# Air-driven loading slide with gripper

## Who needs it and why
Suppliers to machine builders fit small loading units into assembly machines. They want one pneumatic slide table, ready to bolt in. It takes a part by its flat steel tang, moves it 100 mm and releases it.

## Motion and load
- 100 mm stroke at up to 200 mm/s. The travel is horizontal.
- Adjustable metal end stops, with at least 4 mm of adjustment at each end.
- At least 60 N in both directions at 0.5 MPa, after friction.
- 10 N on the table in all, gripper and part included.
- Part: 0.15 kg, tang 12 mm wide and 3 mm thick, entering from the side, square to the travel.
- The grip resists a pull along the tang of twice the part's weight. The part must not shift when the slide hits a stop.

## Fit
- Retracted, without hoses and leads: at most 225 x 130 x 85 mm high.
- Mass: at most 1.4 kg.
- Machine side: one row of M5 screws on the centre line, 36 mm apart, entering from below.
- Table: M4 threads on a 36 x 20 mm grid, for the customer's own tooling.
- Front face: two M5 threads, 20 mm apart.
- Hoses: 4 mm outside diameter.

## Air and signals
- Dry, filtered air, 0.5 MPa in normal use and 0.7 MPa at most. The valves are in the machine.
- Signals for slide in, slide out, jaws open, jaws closed and part present.
- 24 V inputs, at most 40 mA each.

## Environment
Indoor machines with dust and some oil mist.

## Volume and making
1,000 a year. We are a pneumatics maker with machining, grinding and assembly. Our suppliers cover sheet metal, castings, extrusions, plastics, rubber, heat treatment, plating and standard components.

# The design

## What the brief asks of the structure

Normal thrust is small. The hard case is the slide running into a metal stop at 200 mm/s. The table with its rods is about 0.45 kg, and the permitted load adds 1 kg. If the stop and its supports give 1 mm per 17 kN (an estimate), the blow is v√(km) = 0.2 x √(17,000,000 x 1.45) = 990 N. I design the front stop for 1,000 N. The rear one is designed for 800 N, which covers this gripper and part (0.94 kg, 800 N); the full load there must be tested.

With this gripper and part the moving mass is only about 0.94 kg, so it stops harder: 0.2 x √(17,000,000 / 0.94) = 850 m/s². The part then pushes sideways with 0.15 x 850 = 130 N.

## Decisions

**1. Two 12 mm bores side by side.** One 12 mm bore with a 6 mm rod pulls 43 N at 0.5 MPa, which is too little. One 17 mm bore has the area, but it would lie where the machine's M5 row enters, and with 2.5 mm walls it needs a 22 mm body. Two 12 mm bores, 23 mm apart, leave an 11 mm web for the screws under a guide seat only 17 mm high.
- Out: 2 x 113 mm² x 0.5 = 113 N, about 95 N after an estimated 18 N of seal drag.
- In: 2 x 85 mm² x 0.5 = 85 N, about 67 N after drag.

**2. The table is its own rail.** A bought miniature rail and carriage in the common 12 mm size is 13 mm high and would still need a table on top. Here guide and table together take 13 mm, from the seat at 17 to the table top at 30. The table is a channel with a raceway in each leg. It runs over a 50 mm guide block on two circuits of 38 balls, 3 mm in diameter. Balls chosen by gauge give a light preload.
- Fully out, 10 N at the adapter plate's middle is 98 mm from the block's middle. That 1 N·m puts about 4 N on an end ball.
- Table and block are 420 stainless, milled, hardened and ground. Run-outs in the raceways clear the wheel.
- A rubber wiper and a steel scraper at each end keep dust out.

**3. Rods that push but do not guide.** Each rod meets the end plate through a floating bush: a 4.8 mm neck in a 5.2 mm hole. Rods and ball guide therefore cannot fight over alignment. The rod covers float too, and the rods centre them.

**4. One stop beside the table and one behind it, with tongues for the front blow.** M8x1 bolts move 1 mm a turn and give 5 mm of adjustment at each end.
- Two M4 screws at about 3.5 kN each hold 0.15 x 7,000 = 1,050 N by friction, which leaves no margin for repeated blows. So the dog's tongue sits in a 0.5 mm recess in the table. Its flank is about 8 mm high: 1,000 / (8 x 0.5) = 250 MPa, a third of the 750 MPa or so at which tempered 42CrMo4 yields.
- The front bracket's tongue reaches 3.3 mm into the aluminium body over about 16 mm of height, at 20 MPa on average. The bolt sits 16 mm above the tongue's middle, so the tongue's ends see up to 130 MPa if the screws give no help; 6061-T6 yields at about 275 MPa, so it bears a single blow. Only 1.2 mm of wall lies between keyway and circlip groove; its fatigue must be worked out before release.
- The rear blow pulls its bracket off the body, so two M3 screws carry it.
- The front stop lies 29 mm beside the centre line. A 1,000 N blow makes 29 N·m of yaw and over 200 N on an end ball. This keeps the table top free, but the raceways' life stays open.

**5. A gripper across the slide, with parallel fingers.** An upright on an adapter plate carries it, and the jaws open up and down. The lower jaw bears the part's weight, and friction resists only a pull along the tang.
- A third 12 mm bore shares its cap and seals with the slide. It closes on the rod side: 85 mm² x 0.5 = 43 N.
- Two bell cranks with 8 mm arms turn a 3.05 mm piston stroke into 3 mm at each finger. Each jaw gets 21 N, or about 16 N after drag.
- At a friction of 0.15, two faces hold 2 x 0.15 x 16 = 4.8 N against a weight of 1.5 N.
- Plain sliding fingers would lose a third of the force to friction, because the jaw force acts about 22 mm ahead of the drive and the foot is 13 mm long. That leaves about 11 N, barely over target before any wear. So each finger runs on two rows of four 2 mm balls.

**6. A nest for the tang.** Friction of 4.8 N cannot hold 130 N. The lower jaw therefore has a nest 12.05 mm wide and 2 mm deep, whose shoulders take the push.

**7. Air and signals.** Both slide ports are on one side. Each opens into the near bore, and a 3.1 mm cross passage feeds the far one. Meter-out speed controllers set the speed. Ring magnets work four switches in 4 mm round slots, and a fibre head in the lower jaw looks at the tang's end. The head carries only light, so a fibre amplifier with a 24 V, 40 mA output comes in the box, to be fitted in the machine.

## How the pieces are made at 1,000 a year

- **Body and gripper body:** aluminium extrusions with the switch slots in the section, then machined and hard anodised. The volume pays for simple dies.
- **Pistons, rods, rod covers, head caps, bushes, seal supports, stop bolts:** turned. The supports are brass because the rods run in them.
- **Levers, fingers, finger guide:** 420, milled, hardened and ground.
- **Dog, brackets, jaws, plates, upright:** milled from bar or plate. Too few are made for forging or die casting.
- **Return caps:** acetal, from one small mould, with 1° of draft outside and 4° in the ball turns.
- **Wipers and bumpers:** die-cut NBR. **Scrapers:** laser-cut 304. **Ball retainers:** bent 304 wire.
- **Bought:** balls, pins, screws, seals, circlips, magnets, switches, fibre head and amplifier, speed controllers, elbows and tubes.

Each cover's O-ring is 13.5 mm across and enters a 13 mm seat. It would be cut at the mouth, and again at the circlip groove where it springs back. A 20° cone at each place leads it in.

## Hoses and leads

The slide's switch leads are 2.7 mm thick and leave at the rear. They pass under the rear bracket, which stands 3 mm off the floor so the body lies flat. The gripper's leads and hoses ride with the table and need the machine's cable chain.

## Assembly and service

1. Pin and screw the guide block to the body. Load the balls in grease, then fit caps, retainers, wipers and scrapers.
2. Slide the table on, rear end first; its raceways have funnels there.
3. Fit pistons with rods, then rod covers, head caps and circlips.
4. Fit bushes and end plate, and tighten the rod screws last.
5. Fit dog, slide switches, brackets, stop bolts and speed controllers.
6. Build the gripper on the bench and set both its switches.
7. Mount adapter plate, upright and gripper, then elbows and hoses.

Every screw gets thread lock, because the stops shake the unit. An M3 thread in each head cap lets it be drawn out.

## Check against the brief

| Target | Verdict |
|---|---|
| 100 mm stroke | Met with both stops backed off |
| 4 mm adjustment at each end | Met: 5 mm |
| 200 mm/s into the stops | To be tested |
| 60 N both ways | Met by calculation: about 95 N out, 67 N in; drag to be measured |
| 10 N on the table | Met at rest: about 4 N on an end ball, under 1,000 MPa before preload, even with the table's own weight, where guides are rated at 4,200 MPa; stopping it from 200 mm/s is to be tested |
| Grip of twice the weight | Met by calculation at 0.5 MPa: 3.3 times; friction to be tested; missed without air |
| Part stays put at the stop | To be tested |
| 225 x 130 x 85 mm | Met: 202 x 116 x 76 mm without the grip spring, which may lengthen the gripper by 14 mm at most |
| 1.4 kg | Met by estimate: about 1.2 kg |
| Screw patterns, 4 mm hoses | Met; with the gripper on, four of the ten table threads stay free |
| Five signals, 24 V, 40 mA | Not yet met in full: four come from the switches, but telling jaws open from closed over 3.05 mm is to be tested; part present needs the fibre amplifier, supplied at extra cost and not yet in the parts list |
| 0.7 MPa | To be proved by a leak test |
| Dust and oil mist | To be tested |

Weak spots, open until the work named is done, and accepted where none is named:
- At the front stop I estimate 2,900 MPa under the end balls. 420 resists rust but is softer than bearing steel, so this needs a life test. If it fails, the block must be longer or the stop nearer the centre line.
- The part's 130 N reaches the lower finger's small balls as about 80 N each from its leverage alone. Their full load has to be calculated before release; if it would mark the raceways, larger balls are needed, since a lower speed would miss the 200 mm/s.
- The rear bracket's outer screw sees about 1.4 kN at 800 N, and 1.7 kN with the full load. Both its screws are therefore of class 12.9, which bears 5.03 mm² x 970 MPa = 4.9 kN at rest; the tightening torque and the screws' endurance are still to be settled by calculation.
- The gripper hangs on a 6 mm back plate of 304 stainless. At the front stop the part's 130 N acts about 67 mm out and would bend a 23 x 4 mm section at about 140 MPa; the gripper's own mass, about 0.13 kg at 41 mm, adds half as much. Over millions of blows this is too much for a 4 mm plate of 6061-T6. At 6 mm the stress is 1.5 x 140 x (4/6)² = 93 MPa, but screw holes and lead notches leave 14 of the 23 mm, which makes 153 MPa. Smooth 304 endures about 240 MPa; the peak at the hole edges must be found, and the plate thickened if it is higher. This needs a fatigue test.
- Only air holds the grip. Without it the part can come loose, and near 0.15 MPa seal drag takes most of the force. Holding the part without air is therefore missed. A spring on the rod side of the gripper's piston must keep the jaws closed then; its force has to be worked out, and it costs opening force and a longer gripper. The model below lacks this spring, and its parts list lacks the amplifier; both hold up its release.
- The lower gripper switch faces the adapter plate, so resetting it means taking the gripper off.

design.py (build123d, millimetres) builds the pieces and their assembly, and ends with product, the parts list, where each made piece names the folder of its shop programs. Its other words: bodies: what moves as one, the first standing still; joins: how the copies of a body hold; joints: a tree, each at 0 in the pose drawn; after: joints that move first; holds_by: the pair that keeps a setting, or hand, or load; stops: copies that meet at the end of a range; loops: pins that close a linkage; cables: drawn only; order: each copy with the way it comes from, and how far; show: about six seconds of the product at work; stands: false if it is held, hung or bolted down; mounted: what a wall, door or bench holds; comes_out: pulls right out; along: threaded on before the wire is fixed; carries: the load of its use; yearly: how many are made in a year; spec: the ratings, loads, sizes and flows of such a product; drives: what moves each axis; tools: tool points with their payload; tolerances: datums, sizes and fits that matter, by piece. Part 1 of 2:

FILE: design.py
"""Twin-bore air slide table, 12 mm bores and 100 mm stroke, with metal stoppers and a loading gripper."""
import math
from typing import NamedTuple

from build123d import *


# ---------------------------------------------------------------- standards
PITCH = {2: 0.4, 2.5: 0.45, 3: 0.5, 4: 0.7, 5: 0.8, 8: 1.0}  # ISO 261; M8 is the fine thread
CLEAR = {2: 2.2, 2.5: 2.9, 3: 3.4, 4: 4.5}  # ISO 273
HEAD = {2: (3.8, 1.5), 2.5: (4.5, 2), 3: (5.5, 2.5), 4: (7, 3)}  # ISO 4762: head and key
SINK = {3: 5.9, 4: 7.4}  # counterbores
POINT = 0.3  # a drill's point, in diameters
LEAD_IN = 0.3
EDGE = 0.3
PRESS, SLIP = -0.02, 0.03  # reamed holes for pins
DOWEL_L, DOWEL_DEPTH = 8, 4
GASKET_T, WASHER_T = 0.5, 0.5
CORD, GLAND_W, GLAND_H = 1.5, 2.0, 1.25  # the covers' O-rings, which stand still
SEAL_ROOT_D, SEAL_W, SEAL_GROOVE_W = 7.5, 2, 2.2  # pneumatic piston seals 12 x 7.5 x 2
GLAND_D, ROD_SEAL_W, GLAND_L = 9, 2.2, 2.5  # pneumatic rod seals 6 x 9 x 2.2
LIP_T, LIP_BITE = 0.4, 0.15  # the lips lie lightly on bore and rod, and the air presses them on
CONFORMITY, ROOT_SHARE = 0.52, 0.3  # a gothic arch's flank radius and the width of its run-out, in ball diameters
RACE_LEAD_IN = 0.4  # where a raceway is pushed onto its balls
CLIP_T, CLIP_WALL, CLIP_W, CLIP_GROOVE = 1.0, 1.4, 1.1, 13.6  # circlips of one section, without lugs, in DIN 472 grooves
CLIP_AT = 1.2  # from the mouth of the bore
RAMP_ANGLE, RAMP_R, MOUTH_BREAK = 20, 0.5, 0.1  # ISO 3601-2 lead-ins for the covers' O-rings, which go in greased
GROOVE_D, GROOVE_SLIT = 4.2, 3.2  # 4 mm round slot for cylinder switches
SWITCH_L, LEAD_D = 18, 2.7
SWITCH_SPOT = 14  # where a switch senses, from its lead's end
SWITCH_BEYOND = 1.5  # a switch's range spans the gripper's stroke, so each is set this far past its end of it
TUBE_D, TUBE_BORE, TUBE_GRIP, TUBE_BEND = 4, 2.5, 9, 10

# ---------------------------------------------------------------- body
STROKE, OUT = 100, 29
BODY_L, BODY_W = 172, 46
BODY_TOP = [(BODY_W / 2, 15), (21.7, 16.3), (19.5, 16.3), (16.5, 18.5), (15, 18.5)]  # from the side over the bore's hump
SEAT_Z, SEAT_W, SEAT_H = 17, 23.06, 0.5
BORE, BORE_Y, BORE_Z = 12, 11.5, 8.5
MOUTH, SHOULDER = 13, 0.5  # the covers' seats, which end in a cone
PORT_RELIEF_D, PORT_RELIEF_L = 12.4, 31  # the piston seals pass the front port unhurt, and the air passes the rod covers
FRONT_CLIP_X = 160.5
FRONT_ENTRY_L = 9  # the rod covers' seals pass the bracket's screw holes unhurt
HOLE_PITCH, MOUNT_X, MOUNTS, MOUNT_DEPTH = 36, 12, 5, 10
PORT_X = (17, 151)
PASSAGE_D, PASSAGE_ASIDE = 3.1, 0.5  # joins the two bores; off the port's axis, away from the mounting hole
GROOVE_Z = (BORE_Z - 3.2, BORE_Z + 3.2)  # on the far side
END_BUMPER_D, END_BUMPER_T, END_BUMPER_SUNK, BUMPER_GRIP = 6, 4, 2.5, 0.5

# ---------------------------------------------------------------- ball guide
GUIDE_X, GUIDE_L, GUIDE_W, GUIDE_TOP = 136, 50, 23, 24.5
GUIDE_SCREW_X, GUIDE_SINK = 9, 4.2
BALL_D, BALL_Y, BALL_Z, ROW = 3, 12, 21.3, 18  # no play: the balls are chosen by gauge for a few microns of preload
RETURN_D, TURN_R = 3.2, 2.3
GUIDE_ROOT, TABLE_ROOT = 1.7, 2.4  # run-outs for the grinding wheel; the table's also takes the retainer
CAP_T, CAP_INSET, CAP_SCREW_Y, CAP_DRAFT = 6, 0.1, 3.4, 1
SCOOP_D, CAP_CORE_D, TURN_DRAFT = 2.8, 2, 4
TURN_PIN_D, TURN_PIN_L, TURN_SEAT_L = 1.5, 5, 5.2  # the inner wall of each turn
TURN_X, TURN_Y = TURN_PIN_D / 2, BALL_Y - TURN_R
PEG_D, PEG_L, PEG_HOLE, PEG_Y, PEG_Z = 1.45, 1.5, 1.5, 5.2, 18.7  # set each cap to the return holes
WIRE_D, WIRE_R, WIRE_GAP, WIRE_END_Y, WIRE_TAIL = 0.5, 1, 0.15, 9.5, 1.5  # the ball retainers
WIRE_WAY, WIRE_SUNK = 0.7, 0.7
WIRE_X, WIRE_Y = CAP_T - WIRE_SUNK / 2, BALL_Y + (BALL_D + WIRE_D) / 2 + WIRE_GAP
WIPER_T, WIPER_BITE, WIPER_HOLE, WIPER_EYE, SCRAPER_T, SCRAPER_GAP = 1, 0.1, 4, 2, 0.5, 0.4
BOSS_D, BOSS_END = 3.8, CAP_T + 0.8  # the scraper seats on the cap's bosses, and squeezes the wiper by a fifth

# ---------------------------------------------------------------- table
TABLE_HOME = 2
TABLE_X = TABLE_HOME + OUT
TABLE_L, TABLE_W, TABLE_Z, TABLE_TOP = 172, 38, 19.2, 30
LAND_Y, RELIEF, TABLE_CHAMFER = (5.5, 14.2), 0.4, 1.2
CHANNEL_W, CHANNEL_TOP, CHANNEL_R = 24.6, 25, 0.5
TAP_X, TAP_Y = 21, 10
ACCESS_X, ACCESS_D, ACCESSES = 11, 9, 3
PAD_X, PAD_W, PAD_DEPTH = (21, 47), 18.5, 0.5
DOG_L, DOG_W, DOG_Z, DOG_CHAMFER, DOG_CORNER = 20, 12, (20.3, 29.8), 0.5, (0.7, 1.4)
TONGUE_GAP = 0.2  # of a tongue and its shoulders only one seats, and the other stands clear
DOG_PITCH, DOG_SCREW_Z, DOG_SINK = 8.3, 25.2, 5.7
DOG_TAP = 4.25  # blind, with a flat floor short of the ball channel
END_T, END_Z, END_CHAMFER = 8, (1, 28), 2
END_SCREW_Y, END_SCREW_Z, END_SINK = 15.2, 24.2, 3.3
END_TAP_Y, END_TAP_Z = 10, 17  # for a load on the front face
FLOAT_HOLE, FLOAT_WEB, FLOAT_SINK_D = 5.2, 4, 8

# ---------------------------------------------------------------- pistons, rods and covers
ROD_HOLE, ROD_CLEAR, ROD_D, ROD_L = 6, 6.2, 5.95, 134
STUD_L, STUD_NECK_D, STUD_NECK_L, ROD_TAP = 8, 3, 1.6, 6.5
FLAT_AF, FLAT_L, FLAT_AT = 5, 4, ROD_L - 13  # a spanner holds the rod here; never in the seal
PISTON_D, PISTON_L, PISTON_SEAL = 11.88, 20, 5
PISTON_WAIST_D, PISTON_WAIST = 11, (9, 15)
SPIGOT_D, SPIGOT_L = 6.85, 3
MAGNET_D, MAGNET_BORE, MAGNET_T = 11, 7, 2.5
BUMPER_D, BUMPER_BORE, BUMPER_T = 10.5, 5.5, 2
COVER_PLAY = 0.08  # a rod cover floats on its O-ring, and the rod centres it
COVER_D = MOUTH - COVER_PLAY
HEAD_CAP_L, CAP_SEAL = 10, 6
PULL_TAP = 5  # an M3 hole to draw a cap out by
COVER_L, COVER_LAND, COVER_NOSE_D = 17.5, 6, 11.2
REAR_MOUTH_L = CLIP_AT + CLIP_T + HEAD_CAP_L - SHOULDER + COVER_PLAY
FRONT_CLIP_AT = BODY_L - FRONT_CLIP_X - CLIP_W
FRONT_MOUTH_L = FRONT_CLIP_AT + CLIP_T + COVER_LAND - SHOULDER + COVER_PLAY
RAMP_L = (CLIP_GROOVE - MOUTH) / 2 / math.tan(math.radians(RAMP_ANGLE))
SUPPORT_D, SUPPORT_T, SUPPORT_FIT_D, SUPPORT_FIT_L = 10.5, 2.5, GLAND_D + 0.04, 2
BUSH_D, BUSH_L, BUSH_SOCKET, BUSH_NECK_D, BUSH_NECK_L = 9, 4.5, 2.5, 4.8, FLOAT_WEB + 0.15

# ---------------------------------------------------------------- stoppers
BRACKET_T, BRACKET_TOP, BRACKET_CHAMFER = 9, 30, 3.3
STOP_D, STOP_L, STOP_Z = 8, 22, 24
STOP_TIP_D, STOP_TIP_L, STOP_KEY, STOP_SOCKET, STOP_CHAMFER = 6.5, 1.5, 4, 4, 0.7
STOP_SOCKET_AF = STOP_KEY + 0.05
NUT_AF, NUT_T = 12, 3.5
STOP_TURNS, NUT_TURNS = 17, 11  # until they are off their threads
FRONT_TRIM, REAR_TRIM = 4.5, 1  # what each stopper is set to take off the stroke
FRONT_X, FRONT_W, FRONT_Z, FRONT_SCREW_Z, FRONT_SINK = 160.5, 12, 0.1, (4.6, 12.8), 6
REAR_POST_Y, REAR_FOOT_Z, REAR_FOOT_Y = -10, (3, 17.5), 14.5
REAR_BEVEL_Y, REAR_TOE = 4, 2.5
REAR_SCREWS, REAR_SINK = [(y, 13.2) for y in (-19.8, 0)], 3  # one on each side of the stopper's line
KEYWAY_X, KEYWAY_W, KEYWAY_DEPTH, KEY_PLAY = 159.5, 4, 3.5, 0.06  # for the front bracket's tongue, beside its screws
HEEL_L, HEEL_T = 3.5, 4  # carries that tongue
FRONT_SCREW_X, KEYWAY_Y = FRONT_X + BRACKET_T / 2, KEYWAY_DEPTH - BODY_W / 2
FRONT_STOP_Y = -(BODY_W + FRONT_W) / 2
REAR_STOP_Y = (REAR_POST_Y - BODY_W / 2) / 2

# ---------------------------------------------------------------- tooling, along the table from its rear end
PLATE_X, PLATE_T, PLATE_CHAMFER, REBATE = (94, 170), 6, 0.8, 1
PLATE_SINK_D, PLATE_SINK, PLATE_CORNER = 8, 4.2, 4.5
PLATE_TOP = TABLE_TOP + PLATE_T
PLATE_HOLE_X = [TAP_X + k * HOLE_PITCH for k in (3, 4)]
UPRIGHT_T, UPRIGHT_Y, UPRIGHT_TOP = 13, (-6, 28), 62
UPRIGHT_SCREW_Y, UPRIGHT_SINK = (4, 19), 6.5
UPRIGHT_X = PLATE_X[0] + UPRIGHT_T / 2
BACK_T, BACK_SCREW_Z, NOTCH_W, NOTCH_H, NOTCH_R = 6, 7, 6, 4.5, 1.6

# ---------------------------------------------------------------- gripper, along y from the middle of its rear face
GRIP_W, GRIP_H, GRIP_CHAMFER = 18, 23, 0.4
GRIP_L = 41
GRIP_X, GRIP_Z = PLATE_X[0] + UPRIGHT_T + GRIP_W / 2, UPRIGHT_TOP - GRIP_H / 2
GRIP_SCREWS = [(6, 8.5), (-6, -8.5)]
GRIP_PORTS = [(-5.2, 14.5), (5.2, 25.5)]
GRIP_PORT_TAP, GRIP_PASSAGE_D, GRIP_PASSAGE_L = 3.8, 1.4, 10.6
GRIP_BORE_L, GRIP_HEAD_L = 27, 5.5
LEVER_SLOT, LEVER_SLOT_Y = 3.2, 32.6
PIVOT_Y, PIVOT_Z, PIVOT_D, PIVOT_L, ROLLER_D, ROLLER_L = 36.5, 8, 2.5, 16, 2, 5.8
LEVER_T, LEVER_ARM, LEVER_FORK, LEVER_W, LEVER_NECK, LEVER_TIP = 1.5, 8, 9.2, 4.6, 1.8, 2.9
FORK_ROOT, LEVER_PLAY, LEVER_R = 7.4, 0.1, 1.05
CLEVIS_W, CLEVIS_DEPTH, CLEVIS_END = 3.2, 5.6, 2.3
FINGER_STROKE = 3
SWING = math.degrees(math.asin(FINGER_STROKE / 2 / LEVER_ARM))  # to each side of the middle
GRIP_STROKE = 2 * PIVOT_Z * math.tan(math.radians(SWING))
ROLLER_Y = PIVOT_Y + GRIP_STROKE / 2
GRIP_HEAD_Y = GRIP_BORE_L - SUPPORT_T - GRIP_HEAD_L
GRIP_PISTON_L = ROLLER_Y + CLEVIS_END - GRIP_HEAD_Y
RAIL_H, RAIL_T, RAIL_FLOOR, RAIL_HOLE, RAIL_DOWEL, RAIL_DOWEL_PLAY = 33, 7, 1.8, (7, 3), 2, 0.1
THROAT, FINGER_W, FINGER_GAP, FINGER_ROOT, SLIDE_PLAY = 8.8, 7.6, 0.2, 1.05, 0.03
WINDOW_W, WINDOW_L = 4, 25
FOOT_Z, FINGER_Z, KNUCKLE_Y, FINGER_Y, FINGER_CHAMFER, FINGER_R = (3.2, RAIL_H / 2), (3.2, 7.5), 49, 62.5, 1.2, 0.5
FOOT_Y = GRIP_L + RAIL_FLOOR + FINGER_GAP
FINGER_BALL_D, FINGER_BALL_X, FINGER_BALL_Y, FINGER_ROW = 2, (THROAT + FINGER_W) / 4, 45.8, 4  # a row on each side of a finger
BALL_STOP_D, BALL_STOP_L, BALL_STOP_Z = 1, 8, (4.5, 15.2)  # between these pins the rows roll through half of the finger's stroke
SOCKET_Z, SOCKET_W, SOCKET_L, SOCKET_DEPTH, SOCKET_R, SOCKET_LEAD_IN = PIVOT_Z + FINGER_STROKE / 2, 3, 4.6, 3.3, 0.8, 0.5
JAW_Z, JAW_SCREW_Y = (FINGER_STROKE, 10.5), (53.5, 59.5)
JAW_X, JAW_Y, JAW_LEG_X, JAW_R, JAW_CHAMFER = (-6, 17.5), (50.5, 71), 4, 1.6, 1.5
JAW_BEVEL, JAW_UNDERCUT = 1, 2  # at the upper jaw's ends; the undercut keeps it out of the sensor's beam
NEST_X, NEST_W, NEST_DEPTH, NEST_LEAD_IN = 12, 12.05, 2, 0.4  # its shoulders hold a tang of 12 x 3 along the slide
NEST_Y, NEST_RUN_OUT = 61, 3.2  # the nest's back wall, and the gap between it and the outer shoulder
SENSOR_TIP = Vector(16.3, NEST_Y - 0.7, -3.7)  # looks out of the back wall at the tang's end
SENSOR_TOE, SENSOR_LUG, SENSOR_TAP, SENSOR_LUG_Z = 5, 13.5, 6.5, -1.2
SENSOR_SLEEVE_L, SENSOR_THREAD_L = 8, 14
SENSOR_WAY, SENSOR_ACROSS = (Vector(*v).rotate(Axis.Z, SENSOR_TOE) for v in ((0, 1), (1, 0)))
SENSOR_SEAT = SENSOR_TIP - SENSOR_WAY * SENSOR_LUG
SENSOR_ARM = [(13, FINGER_Y), *[tuple(SENSOR_SEAT + SENSOR_ACROSS * v)[:2] for v in (-3, 5)], (23, 51), (19.6, 65), (19.6, JAW_Y[1])]

# ---------------------------------------------------------------- fittings
THROTTLE_ARM_AT, THROTTLE_ARM_L, THROTTLE_DROOP = 10, 22.5, (5, 8)
THROTTLE_NECK_D, THROTTLE_NECK_L, NECK_TIE_AT = 7.5, 9.4, 7.1
PLUG_W, PLUG_H, PLUG_L = 8, 6, 15
SLEEVE_L = 19
ELBOW_H, ELBOW_L, ELBOW_TURN = 9.5, 15, (135, 143)

X, Y, Z = Vector(1, 0, 0), Vector(0, 1, 0), Vector(0, 0, 1)
SIDES = (-1, 1)
LOW = (Align.CENTER, Align.CENTER, Align.MIN)


class Holes(NamedTuple):
    """Like holes. kind: drill, ream, tap or flat (a counterbore); depth: of the full size; wall: what a through hole passes;
    lead: the chamfer at the mouth; point: the drill's, 0 for a flat floor."""
    kind: str
    d: float
    depth: float
    into: Vector
    at: list
    wall: float = 0
    lead: float = 0
    point: float = POINT

    @property
    def mouth(self):
        """Every reamed hole has a lead-in."""
        return LEAD_IN if self.kind == "ream" else self.lead

    @property
    def pilot(self):
        """Diameter and depth of the drill that goes first."""
        if self.kind == "tap":
            return self.d - PITCH[self.d], self.wall or self.depth + 1.6 * PITCH[self.d]
        if self.kind == "ream":
            return round(self.d, 1) - (0.1 if self.d < 3 else 0.2), self.wall or self.depth + 0.6
        return self.d, self.wall or self.depth


def through(kind, d, wall, into, at, lead=0):
    return Holes(kind, d, wall, into, at, wall, lead)


def sunk(size, wall, depth, into, at, d=None):
    """Clearance holes with a counterbore for a cap screw."""
    return [through("drill", CLEAR[size], wall, into, at), Holes("flat", d or SINK[size], depth, into, at)]


# ---------------------------------------------------------------- holes, piece by piece
PORTS = [(x, -BODY_W / 2, BORE_Z) for x in PORT_X]
PASSAGES = [(x - s * PASSAGE_ASIDE, y, z) for (x, y, z), s in zip(PORTS, SIDES)]
GUIDE_SCREWS = [(GUIDE_X + s * GUIDE_SCREW_X, 0) for s in SIDES]
BODY_HOLES = [
    Holes("tap", 5, MOUNT_DEPTH, Z, [(MOUNT_X + k * HOLE_PITCH, 0, 0) for k in range(MOUNTS)], SEAT_Z),
    Holes("tap", 4, 8, -Z, [(*p, SEAT_Z) for p in GUIDE_SCREWS]),
    Holes("ream", 3 + PRESS, DOWEL_DEPTH, -Z, [(GUIDE_X, 0, SEAT_Z)]),
    through("tap", 5, 6, Y, PORTS),  # M5 x 0.8 air ports
    through("drill", PASSAGE_D, BODY_W / 2 + BORE_Y - BORE / 2 + LEAD_IN, Y, PASSAGES),
    through("tap", 4, 10, Y, [(FRONT_SCREW_X, -BODY_W / 2, z) for z in FRONT_SCREW_Z]),
    Holes("tap", 3, 7, X, [(0, *p) for p in REAR_SCREWS]),
    Holes("drill", PORT_RELIEF_D, PORT_RELIEF_L, -X, [(BODY_L, s * BORE_Y, BORE_Z) for s in SIDES]),
    Holes("flat", END_BUMPER_D, END_BUMPER_SUNK, -X, [(BODY_L, 0, BORE_Z)]),
]
TABLE_HOLES = [
    through("tap", 4, TABLE_TOP - CHANNEL_TOP + 0.1, -Z, [(TAP_X + k * HOLE_PITCH, s * TAP_Y, TABLE_TOP) for s in SIDES for k in range(MOUNTS)]),
    through("drill", ACCESS_D, TABLE_TOP - RELIEF - CHANNEL_TOP, -Z, [(ACCESS_X + k * HOLE_PITCH, 0, TABLE_TOP - RELIEF) for k in range(ACCESSES)], EDGE),
    through("ream", 4 + PRESS, TABLE_TOP - RELIEF - CHANNEL_TOP, -Z, [(x, 0, TABLE_TOP - RELIEF) for x in PLATE_HOLE_X]),
    Holes("tap", 4, DOG_TAP, Y, [(x + s * DOG_PITCH / 2, PAD_DEPTH - TABLE_W / 2, DOG_SCREW_Z) for x in PAD_X for s in SIDES], point=0),
    Holes("tap", 3, 6.2, -X, [(TABLE_L, s * END_SCREW_Y, END_SCREW_Z) for s in SIDES]),
]
GUIDE_HOLES = [
    *sunk(4, GUIDE_TOP - SEAT_Z, GUIDE_SINK, -Z, [(s * GUIDE_SCREW_X, 0, GUIDE_TOP) for s in SIDES]),
    through("ream", 3 + SLIP, GUIDE_TOP - SEAT_Z, Z, [(0, 0, SEAT_Z)]),
    *[Holes("drill", RETURN_D, GUIDE_L / 2 + 0.1, -e * X, [(e * GUIDE_L / 2, s * (BALL_Y - 2 * TURN_R), BALL_Z) for s in SIDES], lead=LEAD_IN) for e in SIDES],
    *[Holes("drill", PEG_HOLE, PEG_L + 0.5, -e * X, [(e * GUIDE_L / 2, s * PEG_Y, PEG_Z) for s in SIDES], lead=LEAD_IN) for e in SIDES],
    *[Holes("tap", 2, 3.6, -e * X, [(e * GUIDE_L / 2, s * CAP_SCREW_Y, BALL_Z) for s in SIDES]) for e in SIDES],
]
END_HOLES = [
    *sunk(3, END_T, END_SINK, -X, [(END_T, s * END_SCREW_Y, END_SCREW_Z) for s in SIDES]),
    through("drill", FLOAT_HOLE, END_T, -X, [(END_T, s * BORE_Y, BORE_Z) for s in SIDES]),
    Holes("flat", FLOAT_SINK_D, END_T - FLOAT_WEB, -X, [(END_T, s * BORE_Y, BORE_Z) for s in SIDES]),
    through("tap", 5, END_T, -X, [(END_T, s * END_TAP_Y, END_TAP_Z) for s in SIDES]),
]
DOG_HOLES = sunk(4, DOG_W + PAD_DEPTH, DOG_SINK, Y, [(s * DOG_PITCH / 2, -DOG_W, DOG_SCREW_Z) for s in SIDES])
FRONT_HOLES = [
    through("tap", STOP_D, BRACKET_T, -X, [(BRACKET_T, FRONT_STOP_Y, STOP_Z)]),
    *sunk(4, FRONT_W + KEYWAY_DEPTH, FRONT_SINK, Y, [(BRACKET_T / 2, -BODY_W / 2 - FRONT_W, z) for z in FRONT_SCREW_Z]),
]
REAR_HOLES = [
    through("tap", STOP_D, BRACKET_T, X, [(-BRACKET_T, REAR_STOP_Y, STOP_Z)]),
    *sunk(3, BRACKET_T, REAR_SINK, X, [(-BRACKET_T, *p) for p in REAR_SCREWS]),
]
PLATE_HOLES = [
    *sunk(4, PLATE_T, PLATE_SINK, -Z, [(x, s * TAP_Y, PLATE_TOP) for x in PLATE_HOLE_X for s in SIDES], PLATE_SINK_D),
    through("ream", 4 + SLIP, PLATE_T, -Z, [(x, 0, PLATE_TOP) for x in PLATE_HOLE_X]),
    through("tap", 4, PLATE_T - REBATE, -Z, [(UPRIGHT_X, y, PLATE_TOP - REBATE) for y in UPRIGHT_SCREW_Y]),
]
UPRIGHT_HOLES = [
    *sunk(4, UPRIGHT_TOP - PLATE_TOP + REBATE, UPRIGHT_SINK, -Z, [(UPRIGHT_X, y, UPRIGHT_TOP) for y in UPRIGHT_SCREW_Y], PLATE_SINK_D),
    Holes("tap", 4, 5.1, Y, [(UPRIGHT_X, UPRIGHT_Y[0], GRIP_Z + s * BACK_SCREW_Z) for s in SIDES]),
]
BACK_HOLES = [
    through("drill", CLEAR[4], BACK_T, Y, [(UPRIGHT_X - GRIP_X, -BACK_T, s * BACK_SCREW_Z) for s in SIDES]),
    through("drill", CLEAR[3], BACK_T, Y, [(x, -BACK_T, z) for x, z in GRIP_SCREWS]),
]
RAIL_SCREWS = [(s * RAIL_HOLE[0], s * RAIL_HOLE[1]) for s in SIDES]
RAIL_DOWELS = [(x, -z) for x, z in RAIL_SCREWS]
GRIP_HOLES = [
    Holes("tap", 3, 6.9, Y, [(x, 0, z) for x, z in GRIP_SCREWS]),
    Holes("tap", 3, GRIP_PORT_TAP, -Z, [(*p, GRIP_H / 2) for p in GRIP_PORTS]),  # M3 air ports
    Holes("drill", GRIP_PASSAGE_D, GRIP_PASSAGE_L, -Z, [(*p, GRIP_H / 2) for p in GRIP_PORTS]),
    through("ream", PIVOT_D + PRESS, GRIP_W, -X, [(GRIP_W / 2, PIVOT_Y, s * PIVOT_Z) for s in SIDES]),
    Holes("tap", 2, 3.8, -Y, [(x, GRIP_L, z) for x, z in RAIL_SCREWS]),
    Holes("ream", RAIL_DOWEL, DOWEL_DEPTH, -Y, [(x, GRIP_L, z) for x, z in RAIL_DOWELS]),  # ISO 8750 spring pins close up in these
]
RAIL_HOLES = [
    through("drill", CLEAR[2], RAIL_T, -Y, [(x, GRIP_L + RAIL_T, z) for x, z in RAIL_SCREWS]),
    through("ream", RAIL_DOWEL + RAIL_DOWEL_PLAY, RAIL_T, Y, [(x, GRIP_L, z) for x, z in RAIL_DOWELS]),
]
FINGER_HOLES = [
    through("tap", 2.5, FINGER_Z[1] - FINGER_Z[0], Z, [(0, y, FINGER_Z[0]) for y in JAW_SCREW_Y]),
    through("drill", BALL_STOP_D, FINGER_W - FINGER_BALL_D / 2, -X, [(FINGER_W / 2 - FINGER_BALL_D / 4, FINGER_BALL_Y, z) for z in BALL_STOP_Z]),
]
UPPER_JAW_HOLES = [through("drill", CLEAR[2.5], JAW_Z[1] - FINGER_Z[1], -Z, [(0, y, JAW_Z[1]) for y in JAW_SCREW_Y])]
LOWER_JAW_HOLES = [
    through("drill", CLEAR[2.5], JAW_Z[1] - FINGER_Z[1], Z, [(0, y, -JAW_Z[1]) for y in JAW_SCREW_Y]),
    Holes("tap", 3, SENSOR_TAP, SENSOR_WAY, [tuple(SENSOR_SEAT)], SENSOR_LUG + 1),
]
ROD_THREAD = Holes("tap", 3, ROD_TAP, -Z, [(0, 0, ROD_L)])
PISTON_THREAD = Holes("tap", 4, STUD_L + 1.2, -Z, [(0, 0, PISTON_L)])
PULL_THREAD = Holes("tap", 3, PULL_TAP, Z, [(0, 0, 0)])
STOP_PILOT = Holes("drill", STOP_KEY, STOP_SOCKET + 1, Z, [(0, 0, 0)])
LEVER_EYE = through("ream", PIVOT_D + LEVER_PLAY, LEVER_T, -Z, [(0, 0, LEVER_T)])
ROLLER_HOLE = through("ream", ROLLER_D + SLIP, ROD_HOLE, -X, [(ROD_HOLE / 2, 0, GRIP_PISTON_L - CLEVIS_END)])


# ---------------------------------------------------------------- features
def drill(*groups):
    """Cuts holes into the part being built."""
    for h in groups:
        d, depth = h.pilot
        with Locations(*[Plane(p, z_dir=h.into).location for p in h.at]):
            Cylinder(h.d / 2, h.depth, align=LOW, mode=Mode.SUBTRACT)
            if depth > h.depth:
                Cylinder(d / 2, depth, align=LOW, mode=Mode.SUBTRACT)
            if h.kind != "flat" and h.point and not h.wall:
                with Locations((0, 0, depth)):
                    Cone(d / 2, 0, h.point * d, align=LOW, mode=Mode.SUBTRACT)
            if h.mouth:
                Cone(h.d / 2 + h.mouth, h.d / 2, h.mouth, align=LOW, mode=Mode.SUBTRACT)


def block(xs, ys, zs, mode=Mode.ADD):
    """A box between two values on each axis."""
    with Locations((sum(xs) / 2, sum(ys) / 2, sum(zs) / 2)):
        Box(*(abs(b - a) for a, b in (xs, ys, zs)), mode=mode)


def barrel(d, start, end, along=Z, at=(0, 0, 0), to_d=None, mode=Mode.ADD):
    """A cylinder, or with to_d a cone, from start to end along an axis through at."""
    with Locations(Plane(Vector(at) + along * start, z_dir=along).location):
        if to_d is None:
            Cylinder(d / 2, end - start, align=LOW, mode=mode)
        else:
            Cone(d / 2, to_d / 2, end - start, align=LOW, mode=mode)


def bore(*sizes, **where):
    barrel(*sizes, **where, mode=Mode.SUBTRACT)


def neck(d, start, end):
    """A groove turned down to d."""
    bore(2 * MOUTH, start, end)
    barrel(d, start, end)


def outline(points, plane=Plane.XY):
    with BuildSketch(plane) as sketch:
        with BuildLine():
            Polyline(*points, close=True)
        make_face()
    return sketch.sketch


def both_sides(half):
    """A symmetric outline from its right half."""
    return [*half, *[(-a, b) for a, b in reversed(half)]]


def hexagon(flats, z):
    with BuildSketch(Plane.XY.offset(z)) as sketch:
        RegularPolygon(flats / 2, 6, major_radius=False)
    return sketch.sketch


def hex_collar(flats, start, end):
    """A hexagon with its corners chamfered on both faces."""
    cut = 0.1 * flats
    with BuildPart() as collar:
        extrude(hexagon(flats, start), end - start)
        rim = [(0, start), (0.49 * flats, start), (0.66 * flats, start + cut), (0.66 * flats, end - cut), (0.49 * flats, end), (0, end)]
        revolve(outline(rim, Plane.XZ), Axis.Z, mode=Mode.INTERSECT)
    return collar.part


def rims(part, d, *heights):
    """The round edges of that diameter at those heights."""
    return [e for e in part.edges().filter_by(GeomType.CIRCLE) if abs(e.radius - d / 2) < 1e-3 and any(abs(e.arc_center.Z - z) < 1e-3 for z in heights)]


def upright_edges(part, *places):
    """The edges along z at those places."""
    return [e for e in part.edges().filter_by(Axis.Z) if any(math.dist(p, (e.center().X, e.center().Y)) < 1e-3 for p in places)]


def switch_groove():
    """A round slot that opens toward +x at the origin."""
    with BuildSketch() as groove:
        with Locations((-GROOVE_D / 2, 0)):
            Circle(GROOVE_D / 2)
        Rectangle(GROOVE_D, GROOVE_SLIT)
    return groove.sketch


# ---------------------------------------------------------------- the slide
def body_section(floor=SEAT_Z, bores=BORE):
    """The body's extruded section."""
    groove = switch_groove()
    with BuildSketch() as section:
        Polygon(*both_sides([(BODY_W / 2, 0), *BODY_TOP, (SEAT_W / 2, SEAT_Z + SEAT_H), (SEAT_W / 2, floor)]), align=None)
        with Locations(*[(s * BORE_Y, BORE_Z) for s in SIDES]):
            Circle(bores / 2, mode=Mode.SUBTRACT)
        with Locations(*[(BODY_W / 2, z) for z in GROOVE_Z]):
            add(groove, mode=Mode.SUBTRACT)
    return section.sketch


def seal_ramp():
    """The room of a lead-in: a cone from the circlip groove's diameter, rounded into the cover's seat."""
    with BuildPart() as ramp:
        barrel(CLIP_GROOVE, 0, RAMP_L, to_d=MOUTH)
        barrel(MOUTH, RAMP_L, RAMP_L + RAMP_R)
        fillet(rims(ramp, MOUTH, RAMP_L), RAMP_R)
    return ramp.part


def cover_seat(length, groove_at, entry=0, along=Z, at=(0, 0, 0)):
    """The O-ring is led in twice: at the mouth, and again out of the circlip's groove, in which it springs back."""
    where, ramp = dict(along=along, at=at), seal_ramp()
    bore(MOUTH, 0, length, **where)
    bore(MOUTH, length, length + SHOULDER, to_d=BORE, **where)
    bore(CLIP_GROOVE, groove_at, groove_at + CLIP_W, **where)
    if entry:
        bore(CLIP_GROOVE, 0, entry, **where)
    with Locations(*[Plane(Vector(at) + along * start, z_dir=along).location for start in (entry, groove_at + CLIP_W)]):
        add(ramp, mode=Mode.SUBTRACT)
    bore(CLIP_GROOVE + 2 * MOUTH_BREAK, 0, 2 * MOUTH_BREAK, to_d=CLIP_GROOVE - 2 * MOUTH_BREAK, **where)


def make_body():
    with BuildPart() as body:
        extrude(Plane.YZ * body_section(), BODY_L, dir=X)
        for s in SIDES:
            cover_seat(REAR_MOUTH_L, CLIP_AT, along=X, at=(0, s * BORE_Y, BORE_Z))
            cover_seat(FRONT_MOUTH_L, FRONT_CLIP_AT, FRONT_ENTRY_L, along=-X, at=(BODY_L, s * BORE_Y, BORE_Z))
        block([KEYWAY_X + s * KEYWAY_W / 2 for s in SIDES], (-BODY_W / 2, KEYWAY_Y), (0, SEAT_Z), Mode.SUBTRACT)
        drill(*BODY_HOLES)
    return body.part


def raceways(root, ball_d=BALL_D, apart=BALL_Y, height=BALL_Z):
    """Gothic arches for two rows of balls, with their run-outs: four arcs a little flatter than the ball touch it at 45 degrees."""
    flank = CONFORMITY * ball_d
    with BuildSketch() as arch:
        Circle(ball_d)
        for centre in PolarLocations(flank - ball_d / 2, 4, 45).local_locations:
            with Locations(centre):
                Circle(flank, mode=Mode.INTERSECT)
        Rectangle(2 * root, ROOT_SHARE * ball_d)
    with BuildSketch() as section:
        with Locations(*[(s * apart, height) for s in SIDES]):
            add(arch.sketch)
    return section.sketch


def race_mouth(ball_d, wider, **where):
    """A funnel at a raceway's end."""
    bore(ball_d + 2 * wider, 0, 2 * wider, to_d=ball_d - 2 * wider, **where)


def make_table():
    side, low = TABLE_W / 2, TABLE_TOP - RELIEF
    half = [(CHANNEL_W / 2, CHANNEL_TOP), (CHANNEL_W / 2, TABLE_Z), (side, TABLE_Z), (side, low - TABLE_CHAMFER), (side - TABLE_CHAMFER, low),
            (LAND_Y[1], low), (LAND_Y[1], TABLE_TOP), (LAND_Y[0], TABLE_TOP), (LAND_Y[0], low)]
    with BuildPart() as table:
        extrude(outline(both_sides(half), Plane.YZ), TABLE_L, dir=X)
        fillet([table.edges().filter_by(Axis.X).sort_by_distance((0, s * CHANNEL_W / 2, CHANNEL_TOP))[0] for s in SIDES], CHANNEL_R)
        rear = table.faces().sort_by(Axis.X)[0].edges()  # this end goes first over wipers and balls
        chamfer([e for e in rear if abs(e.center().Y) < CHANNEL_W / 2 + 0.1 and e.center().Z < CHANNEL_TOP + 0.1], RACE_LEAD_IN)
        extrude(Plane.YZ * raceways(TABLE_ROOT), TABLE_L, dir=X, mode=Mode.SUBTRACT)
        for s in SIDES:
            race_mouth(BALL_D, RACE_LEAD_IN, along=X, at=(0, s * BALL_Y, BALL_Z))
        for x in PAD_X:  # two places for the stop dog
            block((x - PAD_W / 2, x + PAD_W / 2), (-side, PAD_DEPTH - side), (TABLE_Z, TABLE_TOP), Mode.SUBTRACT)
        drill(*TABLE_HOLES)
    return table.part


def make_guide_block():
    with BuildPart() as guide:
        block((-GUIDE_L / 2, GUIDE_L / 2), (-GUIDE_W / 2, GUIDE_W / 2), (SEAT_Z, GUIDE_TOP))
        extrude(Plane.YZ.offset(-GUIDE_L / 2) * raceways(GUIDE_ROOT), GUIDE_L, dir=X, mode=Mode.SUBTRACT)
        for e in SIDES:
            for s in SIDES:
                race_mouth(BALL_D, LEAD_IN, along=-e * X, at=(e * GUIDE_L / 2, s * BALL_Y, BALL_Z))
        drill(*GUIDE_HOLES)
    return guide.part


def ball_turns():
    """The room in which the balls of both circuits turn round, with the seats of the pins that they turn about."""
    reach, lean = TURN_R + RETURN_D / 2, math.tan(math.radians(TURN_DRAFT))
    wedge = both_sides([(RETURN_D / 2 + (TURN_R - x) * lean, x) for x in (-CAP_T, CAP_T)])
    with BuildPart() as turn:
        with BuildSketch(Plane.YZ) as section:
            SlotOverall(2 * reach, RETURN_D + 2 * LEAD_IN)
        extrude(amount=-TURN_X, taper=-TURN_DRAFT)
        revolve(split(section.sketch, Plane.XZ, mode=Mode.PRIVATE).faces(), Axis.Z, 180)
        extrude(outline(wedge, Plane.ZX), 2 * reach, both=True, mode=Mode.INTERSECT)
        with BuildSketch():
            SlotCenterPoint((-TURN_X, 0), (0, 0), TURN_PIN_D)
        extrude(amount=TURN_SEAT_L / 2, both=True)
    with BuildPart() as turns:
        with Locations(*[(TURN_X, s * TURN_Y, BALL_Z) for s in SIDES]):
            add(turn.part)
    return turns.part


CAP_HOLES = [(-CAP_SCREW_Y, CLEAR[2]), (0, CAP_CORE_D), (CAP_SCREW_Y, CLEAR[2])]


def cap_blank():
    floor, corner = CAP_T - WIRE_SUNK, WIRE_Y - WIRE_R
    wire_way = [(CAP_T, WIRE_END_Y - WIRE_D), (floor, WIRE_END_Y), (floor, corner), (floor - WIRE_R, WIRE_Y), (CAP_T, WIRE_Y)]
    with BuildPart() as blank:
        with BuildSketch(Plane.YZ):
            with Locations((0, (SEAT_Z + GUIDE_TOP) / 2)):
                Rectangle(GUIDE_W - 2 * CAP_INSET, GUIDE_TOP - SEAT_Z - 2 * CAP_INSET)
            with Locations((0, BALL_Z)):  # scoops fill the table's raceways, and lift the balls out of them
                SlotCenterToCenter(2 * BALL_Y, SCOOP_D)
        extrude(amount=CAP_T, taper=CAP_DRAFT)
        for s in SIDES:
            extrude(outline([(x, s * y) for x, y in wire_way], Plane.XY.offset(BALL_Z - WIRE_WAY / 2)), WIRE_WAY, dir=Z, mode=Mode.SUBTRACT)
            barrel(BOSS_D, CAP_T, BOSS_END, along=X, at=(0, s * CAP_SCREW_Y, BALL_Z))
            barrel(PEG_D, -PEG_L, 0, along=X, at=(0, s * PEG_Y, PEG_Z))
    return blank.part


def make_return_cap():
    blank, turns = cap_blank(), ball_turns()
    with BuildPart() as cap:
        add(blank)
        add(turns, mode=Mode.SUBTRACT)
        for y, d in CAP_HOLES:
            bore(d, 0, BOSS_END, along=X, at=(0, y, BALL_Z))
    return cap.part


def make_ball_retainer():
    """A wire that keeps a row of balls in the block. Its cranked ends lie in the caps and stand in the scrapers' eyes."""
    leg = GUIDE_L / 2 + WIRE_X
    end = leg + WIRE_R + WIRE_TAIL
    with BuildPart() as retainer:
        with BuildLine() as path:
            FilletPolyline(*both_sides([(-end, WIRE_END_Y), (-leg, WIRE_END_Y), (-leg, WIRE_Y)]), radius=WIRE_R)
        with BuildSketch(Plane((-end, WIRE_END_Y, 0), z_dir=X)):
            Circle(WIRE_D / 2)
        sweep(path=path.wire())
    return retainer.part


def wiper_section(gap=-WIPER_BITE, hole=WIPER_HOLE, eye=WIPER_EYE):
    """The table's channel with its raceways, less a gap. It fits either way up."""
    with BuildSketch() as section:
        with Locations((0, BALL_Z)):
            Rectangle(GUIDE_W - 0.4, 2 * (CHANNEL_TOP - gap - BALL_Z))
            SlotCenterToCenter(2 * BALL_Y, BALL_D - 2 * gap)
        with Locations(*[(s * CAP_SCREW_Y, BALL_Z) for s in SIDES]):
            Circle(hole / 2, mode=Mode.SUBTRACT)
        with Locations(*[(s * WIRE_END_Y, BALL_Z) for s in SIDES]):
            Circle(eye / 2, mode=Mode.SUBTRACT)
    return section.sketch


def make_wiper():
    with BuildPart() as wiper:
        extrude(wiper_section(), WIPER_T)
    return wiper.part


def make_scraper():
    with BuildPart() as scraper:
        extrude(wiper_section(SCRAPER_GAP, CLEAR[2], WIRE_WAY), SCRAPER_T)
    return scraper.part


def make_end_plate():
    with BuildPart() as plate:
        block((0, END_T), (-TABLE_W / 2, TABLE_W / 2), END_Z)
        chamfer(plate.edges().filter_by(Axis.X).group_by(Axis.Z)[-1], END_CHAMFER)
        drill(*END_HOLES)
    return plate.part


def make_rod():
    with BuildPart() as rod:
        barrel(ROD_D, 0, ROD_L)
        barrel(PISTON_THREAD.d, -STUD_L, 0)
        chamfer(rims(rod, ROD_D, ROD_L) + rims(rod, PISTON_THREAD.d, -STUD_L), 2 * LEAD_IN)
        neck(STUD_NECK_D, -STUD_NECK_L, 0)
        for s in SIDES:
            block((s * FLAT_AF / 2, s * ROD_D), (-ROD_D, ROD_D), (FLAT_AT, FLAT_AT + FLAT_L), Mode.SUBTRACT)
        drill(ROD_THREAD)
    return rod.part


def make_piston():
    with BuildPart() as piston:
        barrel(PISTON_D, 0, PISTON_L)
        barrel(SPIGOT_D, -SPIGOT_L, 0)
        chamfer(rims(piston, PISTON_D, 0, PISTON_L) + rims(piston, SPIGOT_D, -SPIGOT_L), LEAD_IN)
        neck(SEAL_ROOT_D, PISTON_SEAL - SEAL_GROOVE_W / 2, PISTON_SEAL + SEAL_GROOVE_W / 2)
        neck(PISTON_WAIST_D, *PISTON_WAIST)  # holds grease
        drill(PISTON_THREAD)
    return piston.part


def make_head_cap():
    with BuildPart() as cap:
        barrel(COVER_D, 0, HEAD_CAP_L)
        chamfer(rims(cap, COVER_D, HEAD_CAP_L), SHOULDER)
        neck(MOUTH - 2 * GLAND_H, CAP_SEAL - GLAND_W / 2, CAP_SEAL + GLAND_W / 2)
        drill(PULL_THREAD)
    return cap.part


def make_rod_cover():
    with BuildPart() as cover:
        barrel(COVER_D, 0, COVER_LAND)
        barrel(COVER_NOSE_D, COVER_LAND, COVER_L)
        chamfer(rims(cover, COVER_D, COVER_LAND), SHOULDER)
        neck(MOUTH - 2 * GLAND_H, (COVER_LAND - GLAND_W) / 2, (COVER_LAND + GLAND_W) / 2)
        bore(ROD_CLEAR, 0, COVER_L)
        bore(GLAND_D, COVER_L - SUPPORT_FIT_L - GLAND_L, COVER_L)
        chamfer(rims(cover, GLAND_D, COVER_L), LEAD_IN)
    return cover.part


def make_seal_support():
    with BuildPart() as support:
        barrel(SUPPORT_D, 0, SUPPORT_T)
        barrel(SUPPORT_FIT_D, -SUPPORT_FIT_L, 0)
        bore(ROD_HOLE, -SUPPORT_FIT_L, SUPPORT_T)
        chamfer(rims(support, SUPPORT_FIT_D, -SUPPORT_FIT_L) + rims(support, ROD_HOLE, SUPPORT_T), LEAD_IN)
    return support.part


def make_floating_bush():
    with BuildPart() as bush:
        barrel(BUSH_D, -BUSH_L, 0)
        barrel(BUSH_NECK_D, 0, BUSH_NECK_L)
        bore(CLEAR[3], -BUSH_L, BUSH_NECK_L)
        bore(ROD_HOLE, -BUSH_L, BUSH_SOCKET - BUSH_L)
        chamfer(rims(bush, BUSH_D, -BUSH_L) + rims(bush, ROD_HOLE, -BUSH_L), LEAD_IN)
    return bush.part


def ring(d, hole, t):
    with BuildPart() as part:
        barrel(d, 0, t)
        bore(hole, 0, t)
    return part.part


def make_rod_bumper():
    return ring(BUMPER_D, BUMPER_BORE, BUMPER_T)


def make_end_bumper():
    with BuildPart() as bumper:
        barrel(END_BUMPER_D + BUMPER_GRIP, 0, END_BUMPER_T)
    return bumper.part


# ---------------------------------------------------------------- the stoppers
def make_stop_dog():
    half = [(DOG_L / 2, -DOG_W), (DOG_L / 2, -TONGUE_GAP - DOG_CORNER[1]), (DOG_L / 2 - DOG_CORNER[0], -TONGUE_GAP)]
    with BuildPart() as dog:
        extrude(outline(both_sides(half), Plane.XY.offset(DOG_Z[0])), DOG_Z[1] - DOG_Z[0], dir=Z)
        chamfer(dog.faces().sort_by(Axis.Y)[0].edges(), DOG_CHAMFER)
        block((SLIDE_PLAY - PAD_W / 2, PAD_W / 2 - SLIDE_PLAY), (-TONGUE_GAP, PAD_DEPTH), DOG_Z)  # the tongue takes the blow
        drill(*DOG_HOLES)
    return dog.part


def make_front_bracket():
    with BuildPart() as bracket:
        block((0, BRACKET_T), (-BODY_W / 2 - FRONT_W, -BODY_W / 2), (FRONT_Z, BRACKET_TOP))
        chamfer(bracket.edges().filter_by(Axis.X).group_by(Axis.Z)[-1].sort_by(Axis.Y)[0], BRACKET_CHAMFER)
        chamfer(bracket.edges().filter_by(Axis.X).group_by(Axis.Z)[-1].sort_by(Axis.Y)[-1], 1)
        flanks, height = [KEYWAY_X - FRONT_X + s * (KEYWAY_W - KEY_PLAY) / 2 for s in SIDES], (FRONT_Z, BODY_TOP[1][1])
        block((-HEEL_L, 0), (-BODY_W / 2 - HEEL_T, -BODY_W / 2), height)
        block(flanks, (-BODY_W / 2, KEYWAY_Y - TONGUE_GAP), height)  # the tongue takes the blow, and the whole foot seats on the body
        chamfer(bracket.edges().filter_by(Axis.Z).group_by(Axis.Y)[-1], LEAD_IN)
        drill(*FRONT_HOLES)
    return bracket.part


def make_rear_bracket():
    near, (foot, knee) = -BODY_W / 2, REAR_FOOT_Z
    side = [(near, foot), (REAR_FOOT_Y, foot), (REAR_FOOT_Y, knee), (REAR_POST_Y, knee), (REAR_POST_Y, BRACKET_TOP),
            (near + BRACKET_CHAMFER, BRACKET_TOP), (near, BRACKET_TOP - BRACKET_CHAMFER)]
    with BuildPart() as bracket:
        extrude(outline(side, Plane.YZ), BRACKET_T, dir=-X)
        fillet(bracket.edges().filter_by(Axis.X).sort_by_distance((0, REAR_POST_Y, knee))[0], BRACKET_CHAMFER)
        bevel = [(-BRACKET_T, REAR_BEVEL_Y), (-REAR_TOE, REAR_FOOT_Y), (-BRACKET_T, REAR_FOOT_Y)]
        extrude(outline(bevel), BRACKET_TOP, dir=Z, mode=Mode.SUBTRACT)
        drill(*REAR_HOLES)
        y, z = REAR_SCREWS[0]  # this counterbore opens to the side
        block((-BRACKET_T, REAR_SINK - BRACKET_T), (near, y), (z - SINK[3] / 2, z + SINK[3] / 2), Mode.SUBTRACT)
    return bracket.part


def make_stopper_bolt():
    with BuildPart() as bolt:
        barrel(STOP_D, 0, STOP_L - STOP_TIP_L)
        chamfer(rims(bolt, STOP_D, 0, STOP_L - STOP_TIP_L), STOP_CHAMFER)
        barrel(STOP_TIP_D, STOP_L - STOP_TIP_L, STOP_L)
        drill(STOP_PILOT)
        extrude(hexagon(STOP_SOCKET_AF, 0), STOP_SOCKET, mode=Mode.SUBTRACT)  # for an ISO 2936 key
    return bolt.part


# ---------------------------------------------------------------- the tooling
def make_adapter_plate():
    (rear, front), side, step = PLATE_X, TABLE_W / 2, PLATE_X[0] + UPRIGHT_T
    with BuildPart() as plate:
        block(PLATE_X, (-side, side), (TABLE_TOP, PLATE_TOP))
        chamfer(plate.edges().filter_by(Axis.X).group_by(Axis.Z)[-1], PLATE_CHAMFER)
        block((rear, step), (-side, side), (PLATE_TOP - REBATE, PLATE_TOP), Mode.SUBTRACT)  # squares the upright
        block((rear, step), (side, UPRIGHT_Y[1]), (TABLE_TOP, PLATE_TOP - REBATE))
        fillet(plate.edges().filter_by(Axis.Z).sort_by_distance((step, side, TABLE_TOP))[0], PLATE_CORNER)
        drill(*PLATE_HOLES)
    return plate.part


def make_upright():
    with BuildPart() as upright:
        block((PLATE_X[0], PLATE_X[0] + UPRIGHT_T), UPRIGHT_Y, (PLATE_TOP - REBATE, UPRIGHT_TOP))
        chamfer([e for f in upright.faces().filter_by(Axis.X) for e in f.edges()], EDGE)
        drill(*UPRIGHT_HOLES)
    return upright.part


def make_back_plate():
    with BuildPart() as plate:
        with BuildSketch(Plane.XZ):
            with Locations((-UPRIGHT_T / 2, 0)):
                Rectangle(UPRIGHT_T + GRIP_W, GRIP_H)
            with Locations(*[(0, s * GRIP_H / 2) for s in SIDES]):  # ways for the switch leads
                RectangleRounded(NOTCH_W, 2 * NOTCH_H, NOTCH_R, mode=Mode.SUBTRACT)
        extrude(amount=BACK_T)
        drill(*BACK_HOLES)
    return plate.part


# ---------------------------------------------------------------- the gripper
def gripper_section():
    """The gripper body's extruded section."""
    groove = switch_groove()
    with BuildSketch() as section:
        Rectangle(GRIP_W, GRIP_H)
        chamfer(section.vertices(), GRIP_CHAMFER)
        with PolarLocations(GRIP_H / 2, 2, 90):
            add(groove, mode=Mode.SUBTRACT)
    return section.sketch


def make_gripper_body():
    with BuildPart() as body:
        extrude(Plane.XZ * gripper_section(), GRIP_L, dir=Y)
        bore(BORE, 0, GRIP_BORE_L, along=Y)
        cover_seat(REAR_MOUTH_L, CLIP_AT, along=Y)
        bore(GLAND_D, 0, GRIP_BORE_L + SUPPORT_FIT_L + GLAND_L, along=Y)
        bore(ROD_CLEAR, 0, GRIP_L, along=Y)
        block((-LEVER_SLOT / 2, LEVER_SLOT / 2), (LEVER_SLOT_Y, GRIP_L), (-GRIP_H / 2, GRIP_H / 2), Mode.SUBTRACT)
        drill(*GRIP_HOLES)
    return body.part

def make_gripper_piston():
    with BuildPart() as piston:
        barrel(SPIGOT_D, -SPIGOT_L, 0)
        barrel(PISTON_D, 0, GRIP_HEAD_L)
        barrel(ROD_D, GRIP_HEAD_L, GRIP_PISTON_L)
        chamfer(rims(piston, PISTON_D, 0, GRIP_HEAD_L) + rims(piston, SPIGOT_D, -SPIGOT_L) + rims(piston, ROD_D, GRIP_PISTON_L), LEAD_IN)
        neck(SEAL_ROOT_D, (GRIP_HEAD_L - SEAL_GROOVE_W) / 2, (GRIP_HEAD_L + SEAL_GROOVE_W) / 2)
        block((-CLEVIS_W / 2, CLEVIS_W / 2), (-ROD_D, ROD_D), (GRIP_PISTON_L - CLEVIS_DEPTH, GRIP_PISTON_L), Mode.SUBTRACT)
        drill(ROLLER_HOLE)
    return piston.part


def lever_section():
    """A bell crank: its round tip points along x, its fork along -y."""
    shoulder = LEVER_ARM - LEVER_TIP / 3
    with BuildSketch() as section:
        Circle(LEVER_W / 2 + 0.2)
        Rectangle(LEVER_W, LEVER_FORK, align=(Align.CENTER, Align.MAX))
        Polygon((0, -LEVER_W / 2), (shoulder, -LEVER_NECK / 2), (shoulder, LEVER_NECK / 2), (0, LEVER_W / 2), align=None)
        with Locations((LEVER_ARM, 0)):
            Circle(LEVER_TIP / 2)
        fillet(section.vertices().sort_by(Axis.Y)[2:], LEVER_R)
        SlotCenterPoint((0, -LEVER_FORK), (0, -FORK_ROOT), ROLLER_D + LEVER_PLAY, mode=Mode.SUBTRACT)
        chamfer(section.vertices().group_by(Axis.Y)[0].sort_by(Axis.X)[1:3], LEAD_IN)
    return section.sketch


def make_lever():
    with BuildPart() as lever:
        extrude(lever_section(), LEVER_T)
        for z, way in ((0, 1), (LEVER_T, -1)):  # the prongs find the body's slot and the clevis
            bevel = [(-LEVER_FORK, z), (LEAD_IN - LEVER_FORK, z), (-LEVER_FORK, z + way * LEAD_IN)]
            extrude(outline(bevel, Plane.YZ), LEVER_W, both=True, mode=Mode.SUBTRACT)
        drill(LEVER_EYE)
    return lever.part


def finger_raceways(start):
    return Plane.XY.offset(start) * raceways(FINGER_ROOT, FINGER_BALL_D, FINGER_BALL_X, FINGER_BALL_Y)


def make_finger_guide():
    floor, ends = GRIP_L + RAIL_FLOOR, (-RAIL_H / 2, RAIL_H / 2)
    with BuildPart() as guide:
        block((-GRIP_W / 2, GRIP_W / 2), (GRIP_L, GRIP_L + RAIL_T), ends)
        block((-THROAT / 2, THROAT / 2), (floor, GRIP_L + RAIL_T), ends, Mode.SUBTRACT)
        fillet(upright_edges(guide, *[(s * THROAT / 2, floor) for s in SIDES]), CHANNEL_R)
        extrude(finger_raceways(ends[0]), RAIL_H, dir=Z, mode=Mode.SUBTRACT)
        for z, e in zip(ends, SIDES):
            for s in SIDES:
                race_mouth(FINGER_BALL_D, RACE_LEAD_IN, along=-e * Z, at=(s * FINGER_BALL_X, FINGER_BALL_Y, z))
        with BuildSketch(Plane.XZ.offset(-floor)):  # the levers reach through
            SlotOverall(WINDOW_L, WINDOW_W, rotation=90)
        extrude(amount=RAIL_FLOOR, mode=Mode.SUBTRACT)
        drill(*RAIL_HOLES)
    return guide.part


def make_finger():
    sides = (-FINGER_W / 2, FINGER_W / 2)
    with BuildPart() as finger:
        block(sides, (FOOT_Y, KNUCKLE_Y), FOOT_Z)
        block(sides, (KNUCKLE_Y, FINGER_Y), FINGER_Z)
        fillet([finger.edges().filter_by(Axis.X).sort_by_distance((0, KNUCKLE_Y, FINGER_Z[1]))[0]], FINGER_R)
        chamfer(finger.edges().filter_by(Axis.Z).group_by(Axis.Y)[-1], FINGER_CHAMFER)
        with BuildSketch(Plane.XZ.offset(-FOOT_Y)):  # takes the lever's tip
            with Locations((0, SOCKET_Z)):
                RectangleRounded(SOCKET_L, SOCKET_W, SOCKET_R)
        extrude(amount=-SOCKET_DEPTH, mode=Mode.SUBTRACT)
        chamfer(finger.faces().sort_by(Axis.Y)[0].inner_wires()[0].edges(), SOCKET_LEAD_IN)
        extrude(finger_raceways(FOOT_Z[0]), FOOT_Z[1] - FOOT_Z[0], dir=Z, mode=Mode.SUBTRACT)
        drill(*FINGER_HOLES)
    return finger.part


def jaw_blank(side, tip):
    """A jaw above (side 1) or below (side -1) the gripper's axis, with the outline of its free end."""
    (left, _), (rear, front) = JAW_X, JAW_Y
    plan = [(left, rear), (JAW_LEG_X, rear), (JAW_LEG_X, FINGER_Y), *tip, (left + JAW_CHAMFER, front), (left, front - 3 * JAW_CHAMFER)]
    face = Plane.XY.offset(side * JAW_Z[0])
    with BuildPart() as jaw:
        extrude(outline(plan, face), JAW_Z[1] - JAW_Z[0], dir=side * Z)
        fillet(upright_edges(jaw, (JAW_LEG_X, FINGER_Y), SENSOR_ARM[0]), JAW_R)
        with BuildSketch(face):  # the finger lies against the side and the end of this seat
            with Locations((-FINGER_W / 2, FINGER_Y)):
                Rectangle(FINGER_W + 2 * JAW_R, front - rear, align=(Align.MIN, Align.MAX))
        extrude(amount=side * (FINGER_Z[1] - JAW_Z[0]), mode=Mode.SUBTRACT)
        fillet(upright_edges(jaw, (-FINGER_W / 2, FINGER_Y)), JAW_R)
    return jaw.part


def make_upper_jaw():
    (left, right), front, (face, top) = JAW_X, JAW_Y[1], JAW_Z
    blank = jaw_blank(1, [(right - JAW_CHAMFER / 2, FINGER_Y), (right, FINGER_Y + JAW_CHAMFER / 2), (right, front - JAW_CHAMFER), (right - JAW_CHAMFER / 2, front)])
    with BuildPart() as jaw:
        add(blank)
        with BuildSketch(Plane.XZ):
            for corner, size in (((left, top), JAW_BEVEL), ((right, top), JAW_BEVEL), ((right, face), JAW_UNDERCUT)):
                with Locations(corner):
                    RegularPolygon(size, 4)
        extrude(amount=-front, mode=Mode.SUBTRACT)
        drill(*UPPER_JAW_HOLES)
    return jaw.part


def make_lower_jaw():
    blank, face, side = jaw_blank(-1, SENSOR_ARM), -JAW_Z[0], NEST_W / 2
    floor, beyond = face - NEST_DEPTH, NEST_X + NEST_W
    nest = both_sides([(side, floor), (side, face - NEST_LEAD_IN), (side + NEST_LEAD_IN, face)])
    with BuildPart() as jaw:
        extrude(outline(SENSOR_ARM, Plane.XY.offset(face)), SENSOR_LUG_Z - face, dir=Z)  # the sensor's lug is the nest's back wall
        block((0, beyond), (NEST_Y, JAW_Y[1]), (face, SENSOR_LUG_Z), Mode.SUBTRACT)
        add(blank)
        extrude(outline(nest, Plane((NEST_X, NEST_Y, 0), x_dir=X, z_dir=-Y)), JAW_Y[1] - NEST_Y, dir=Y, mode=Mode.SUBTRACT)
        block((NEST_X, beyond), (NEST_Y, NEST_Y + NEST_RUN_OUT), (floor, face), Mode.SUBTRACT)
        drill(*LOWER_JAW_HOLES)
    return jaw.part


# ---------------------------------------------------------------- bought parts
def make_screw(d, length):
    head, key = HEAD[d]
    with BuildPart() as screw:
        barrel(head, 0, d)
        barrel(d, -length, 0)
        chamfer(rims(screw, head, d) + rims(screw, d, -length), d / 10)
        extrude(hexagon(key, d), -0.55 * d, mode=Mode.SUBTRACT)
    return screw.part


def make_pin(d, length, edge=0.1):
    with BuildPart() as pin:
        barrel(d, 0, length)
        chamfer(rims(pin, d, 0, length), edge * d)
    return pin.part


def make_nut(d, flats, t):
    collar = hex_collar(flats, 0, t)
    with BuildPart() as nut:
        add(collar)
        bore(d, 0, t)
    return nut.part


def make_ball(d):
    with BuildPart() as ball:
        Sphere(d / 2)
    return ball.part


def make_o_ring(inside):
    with BuildPart() as seal:
        Torus((inside + CORD) / 2, CORD / 2)
    return seal.part
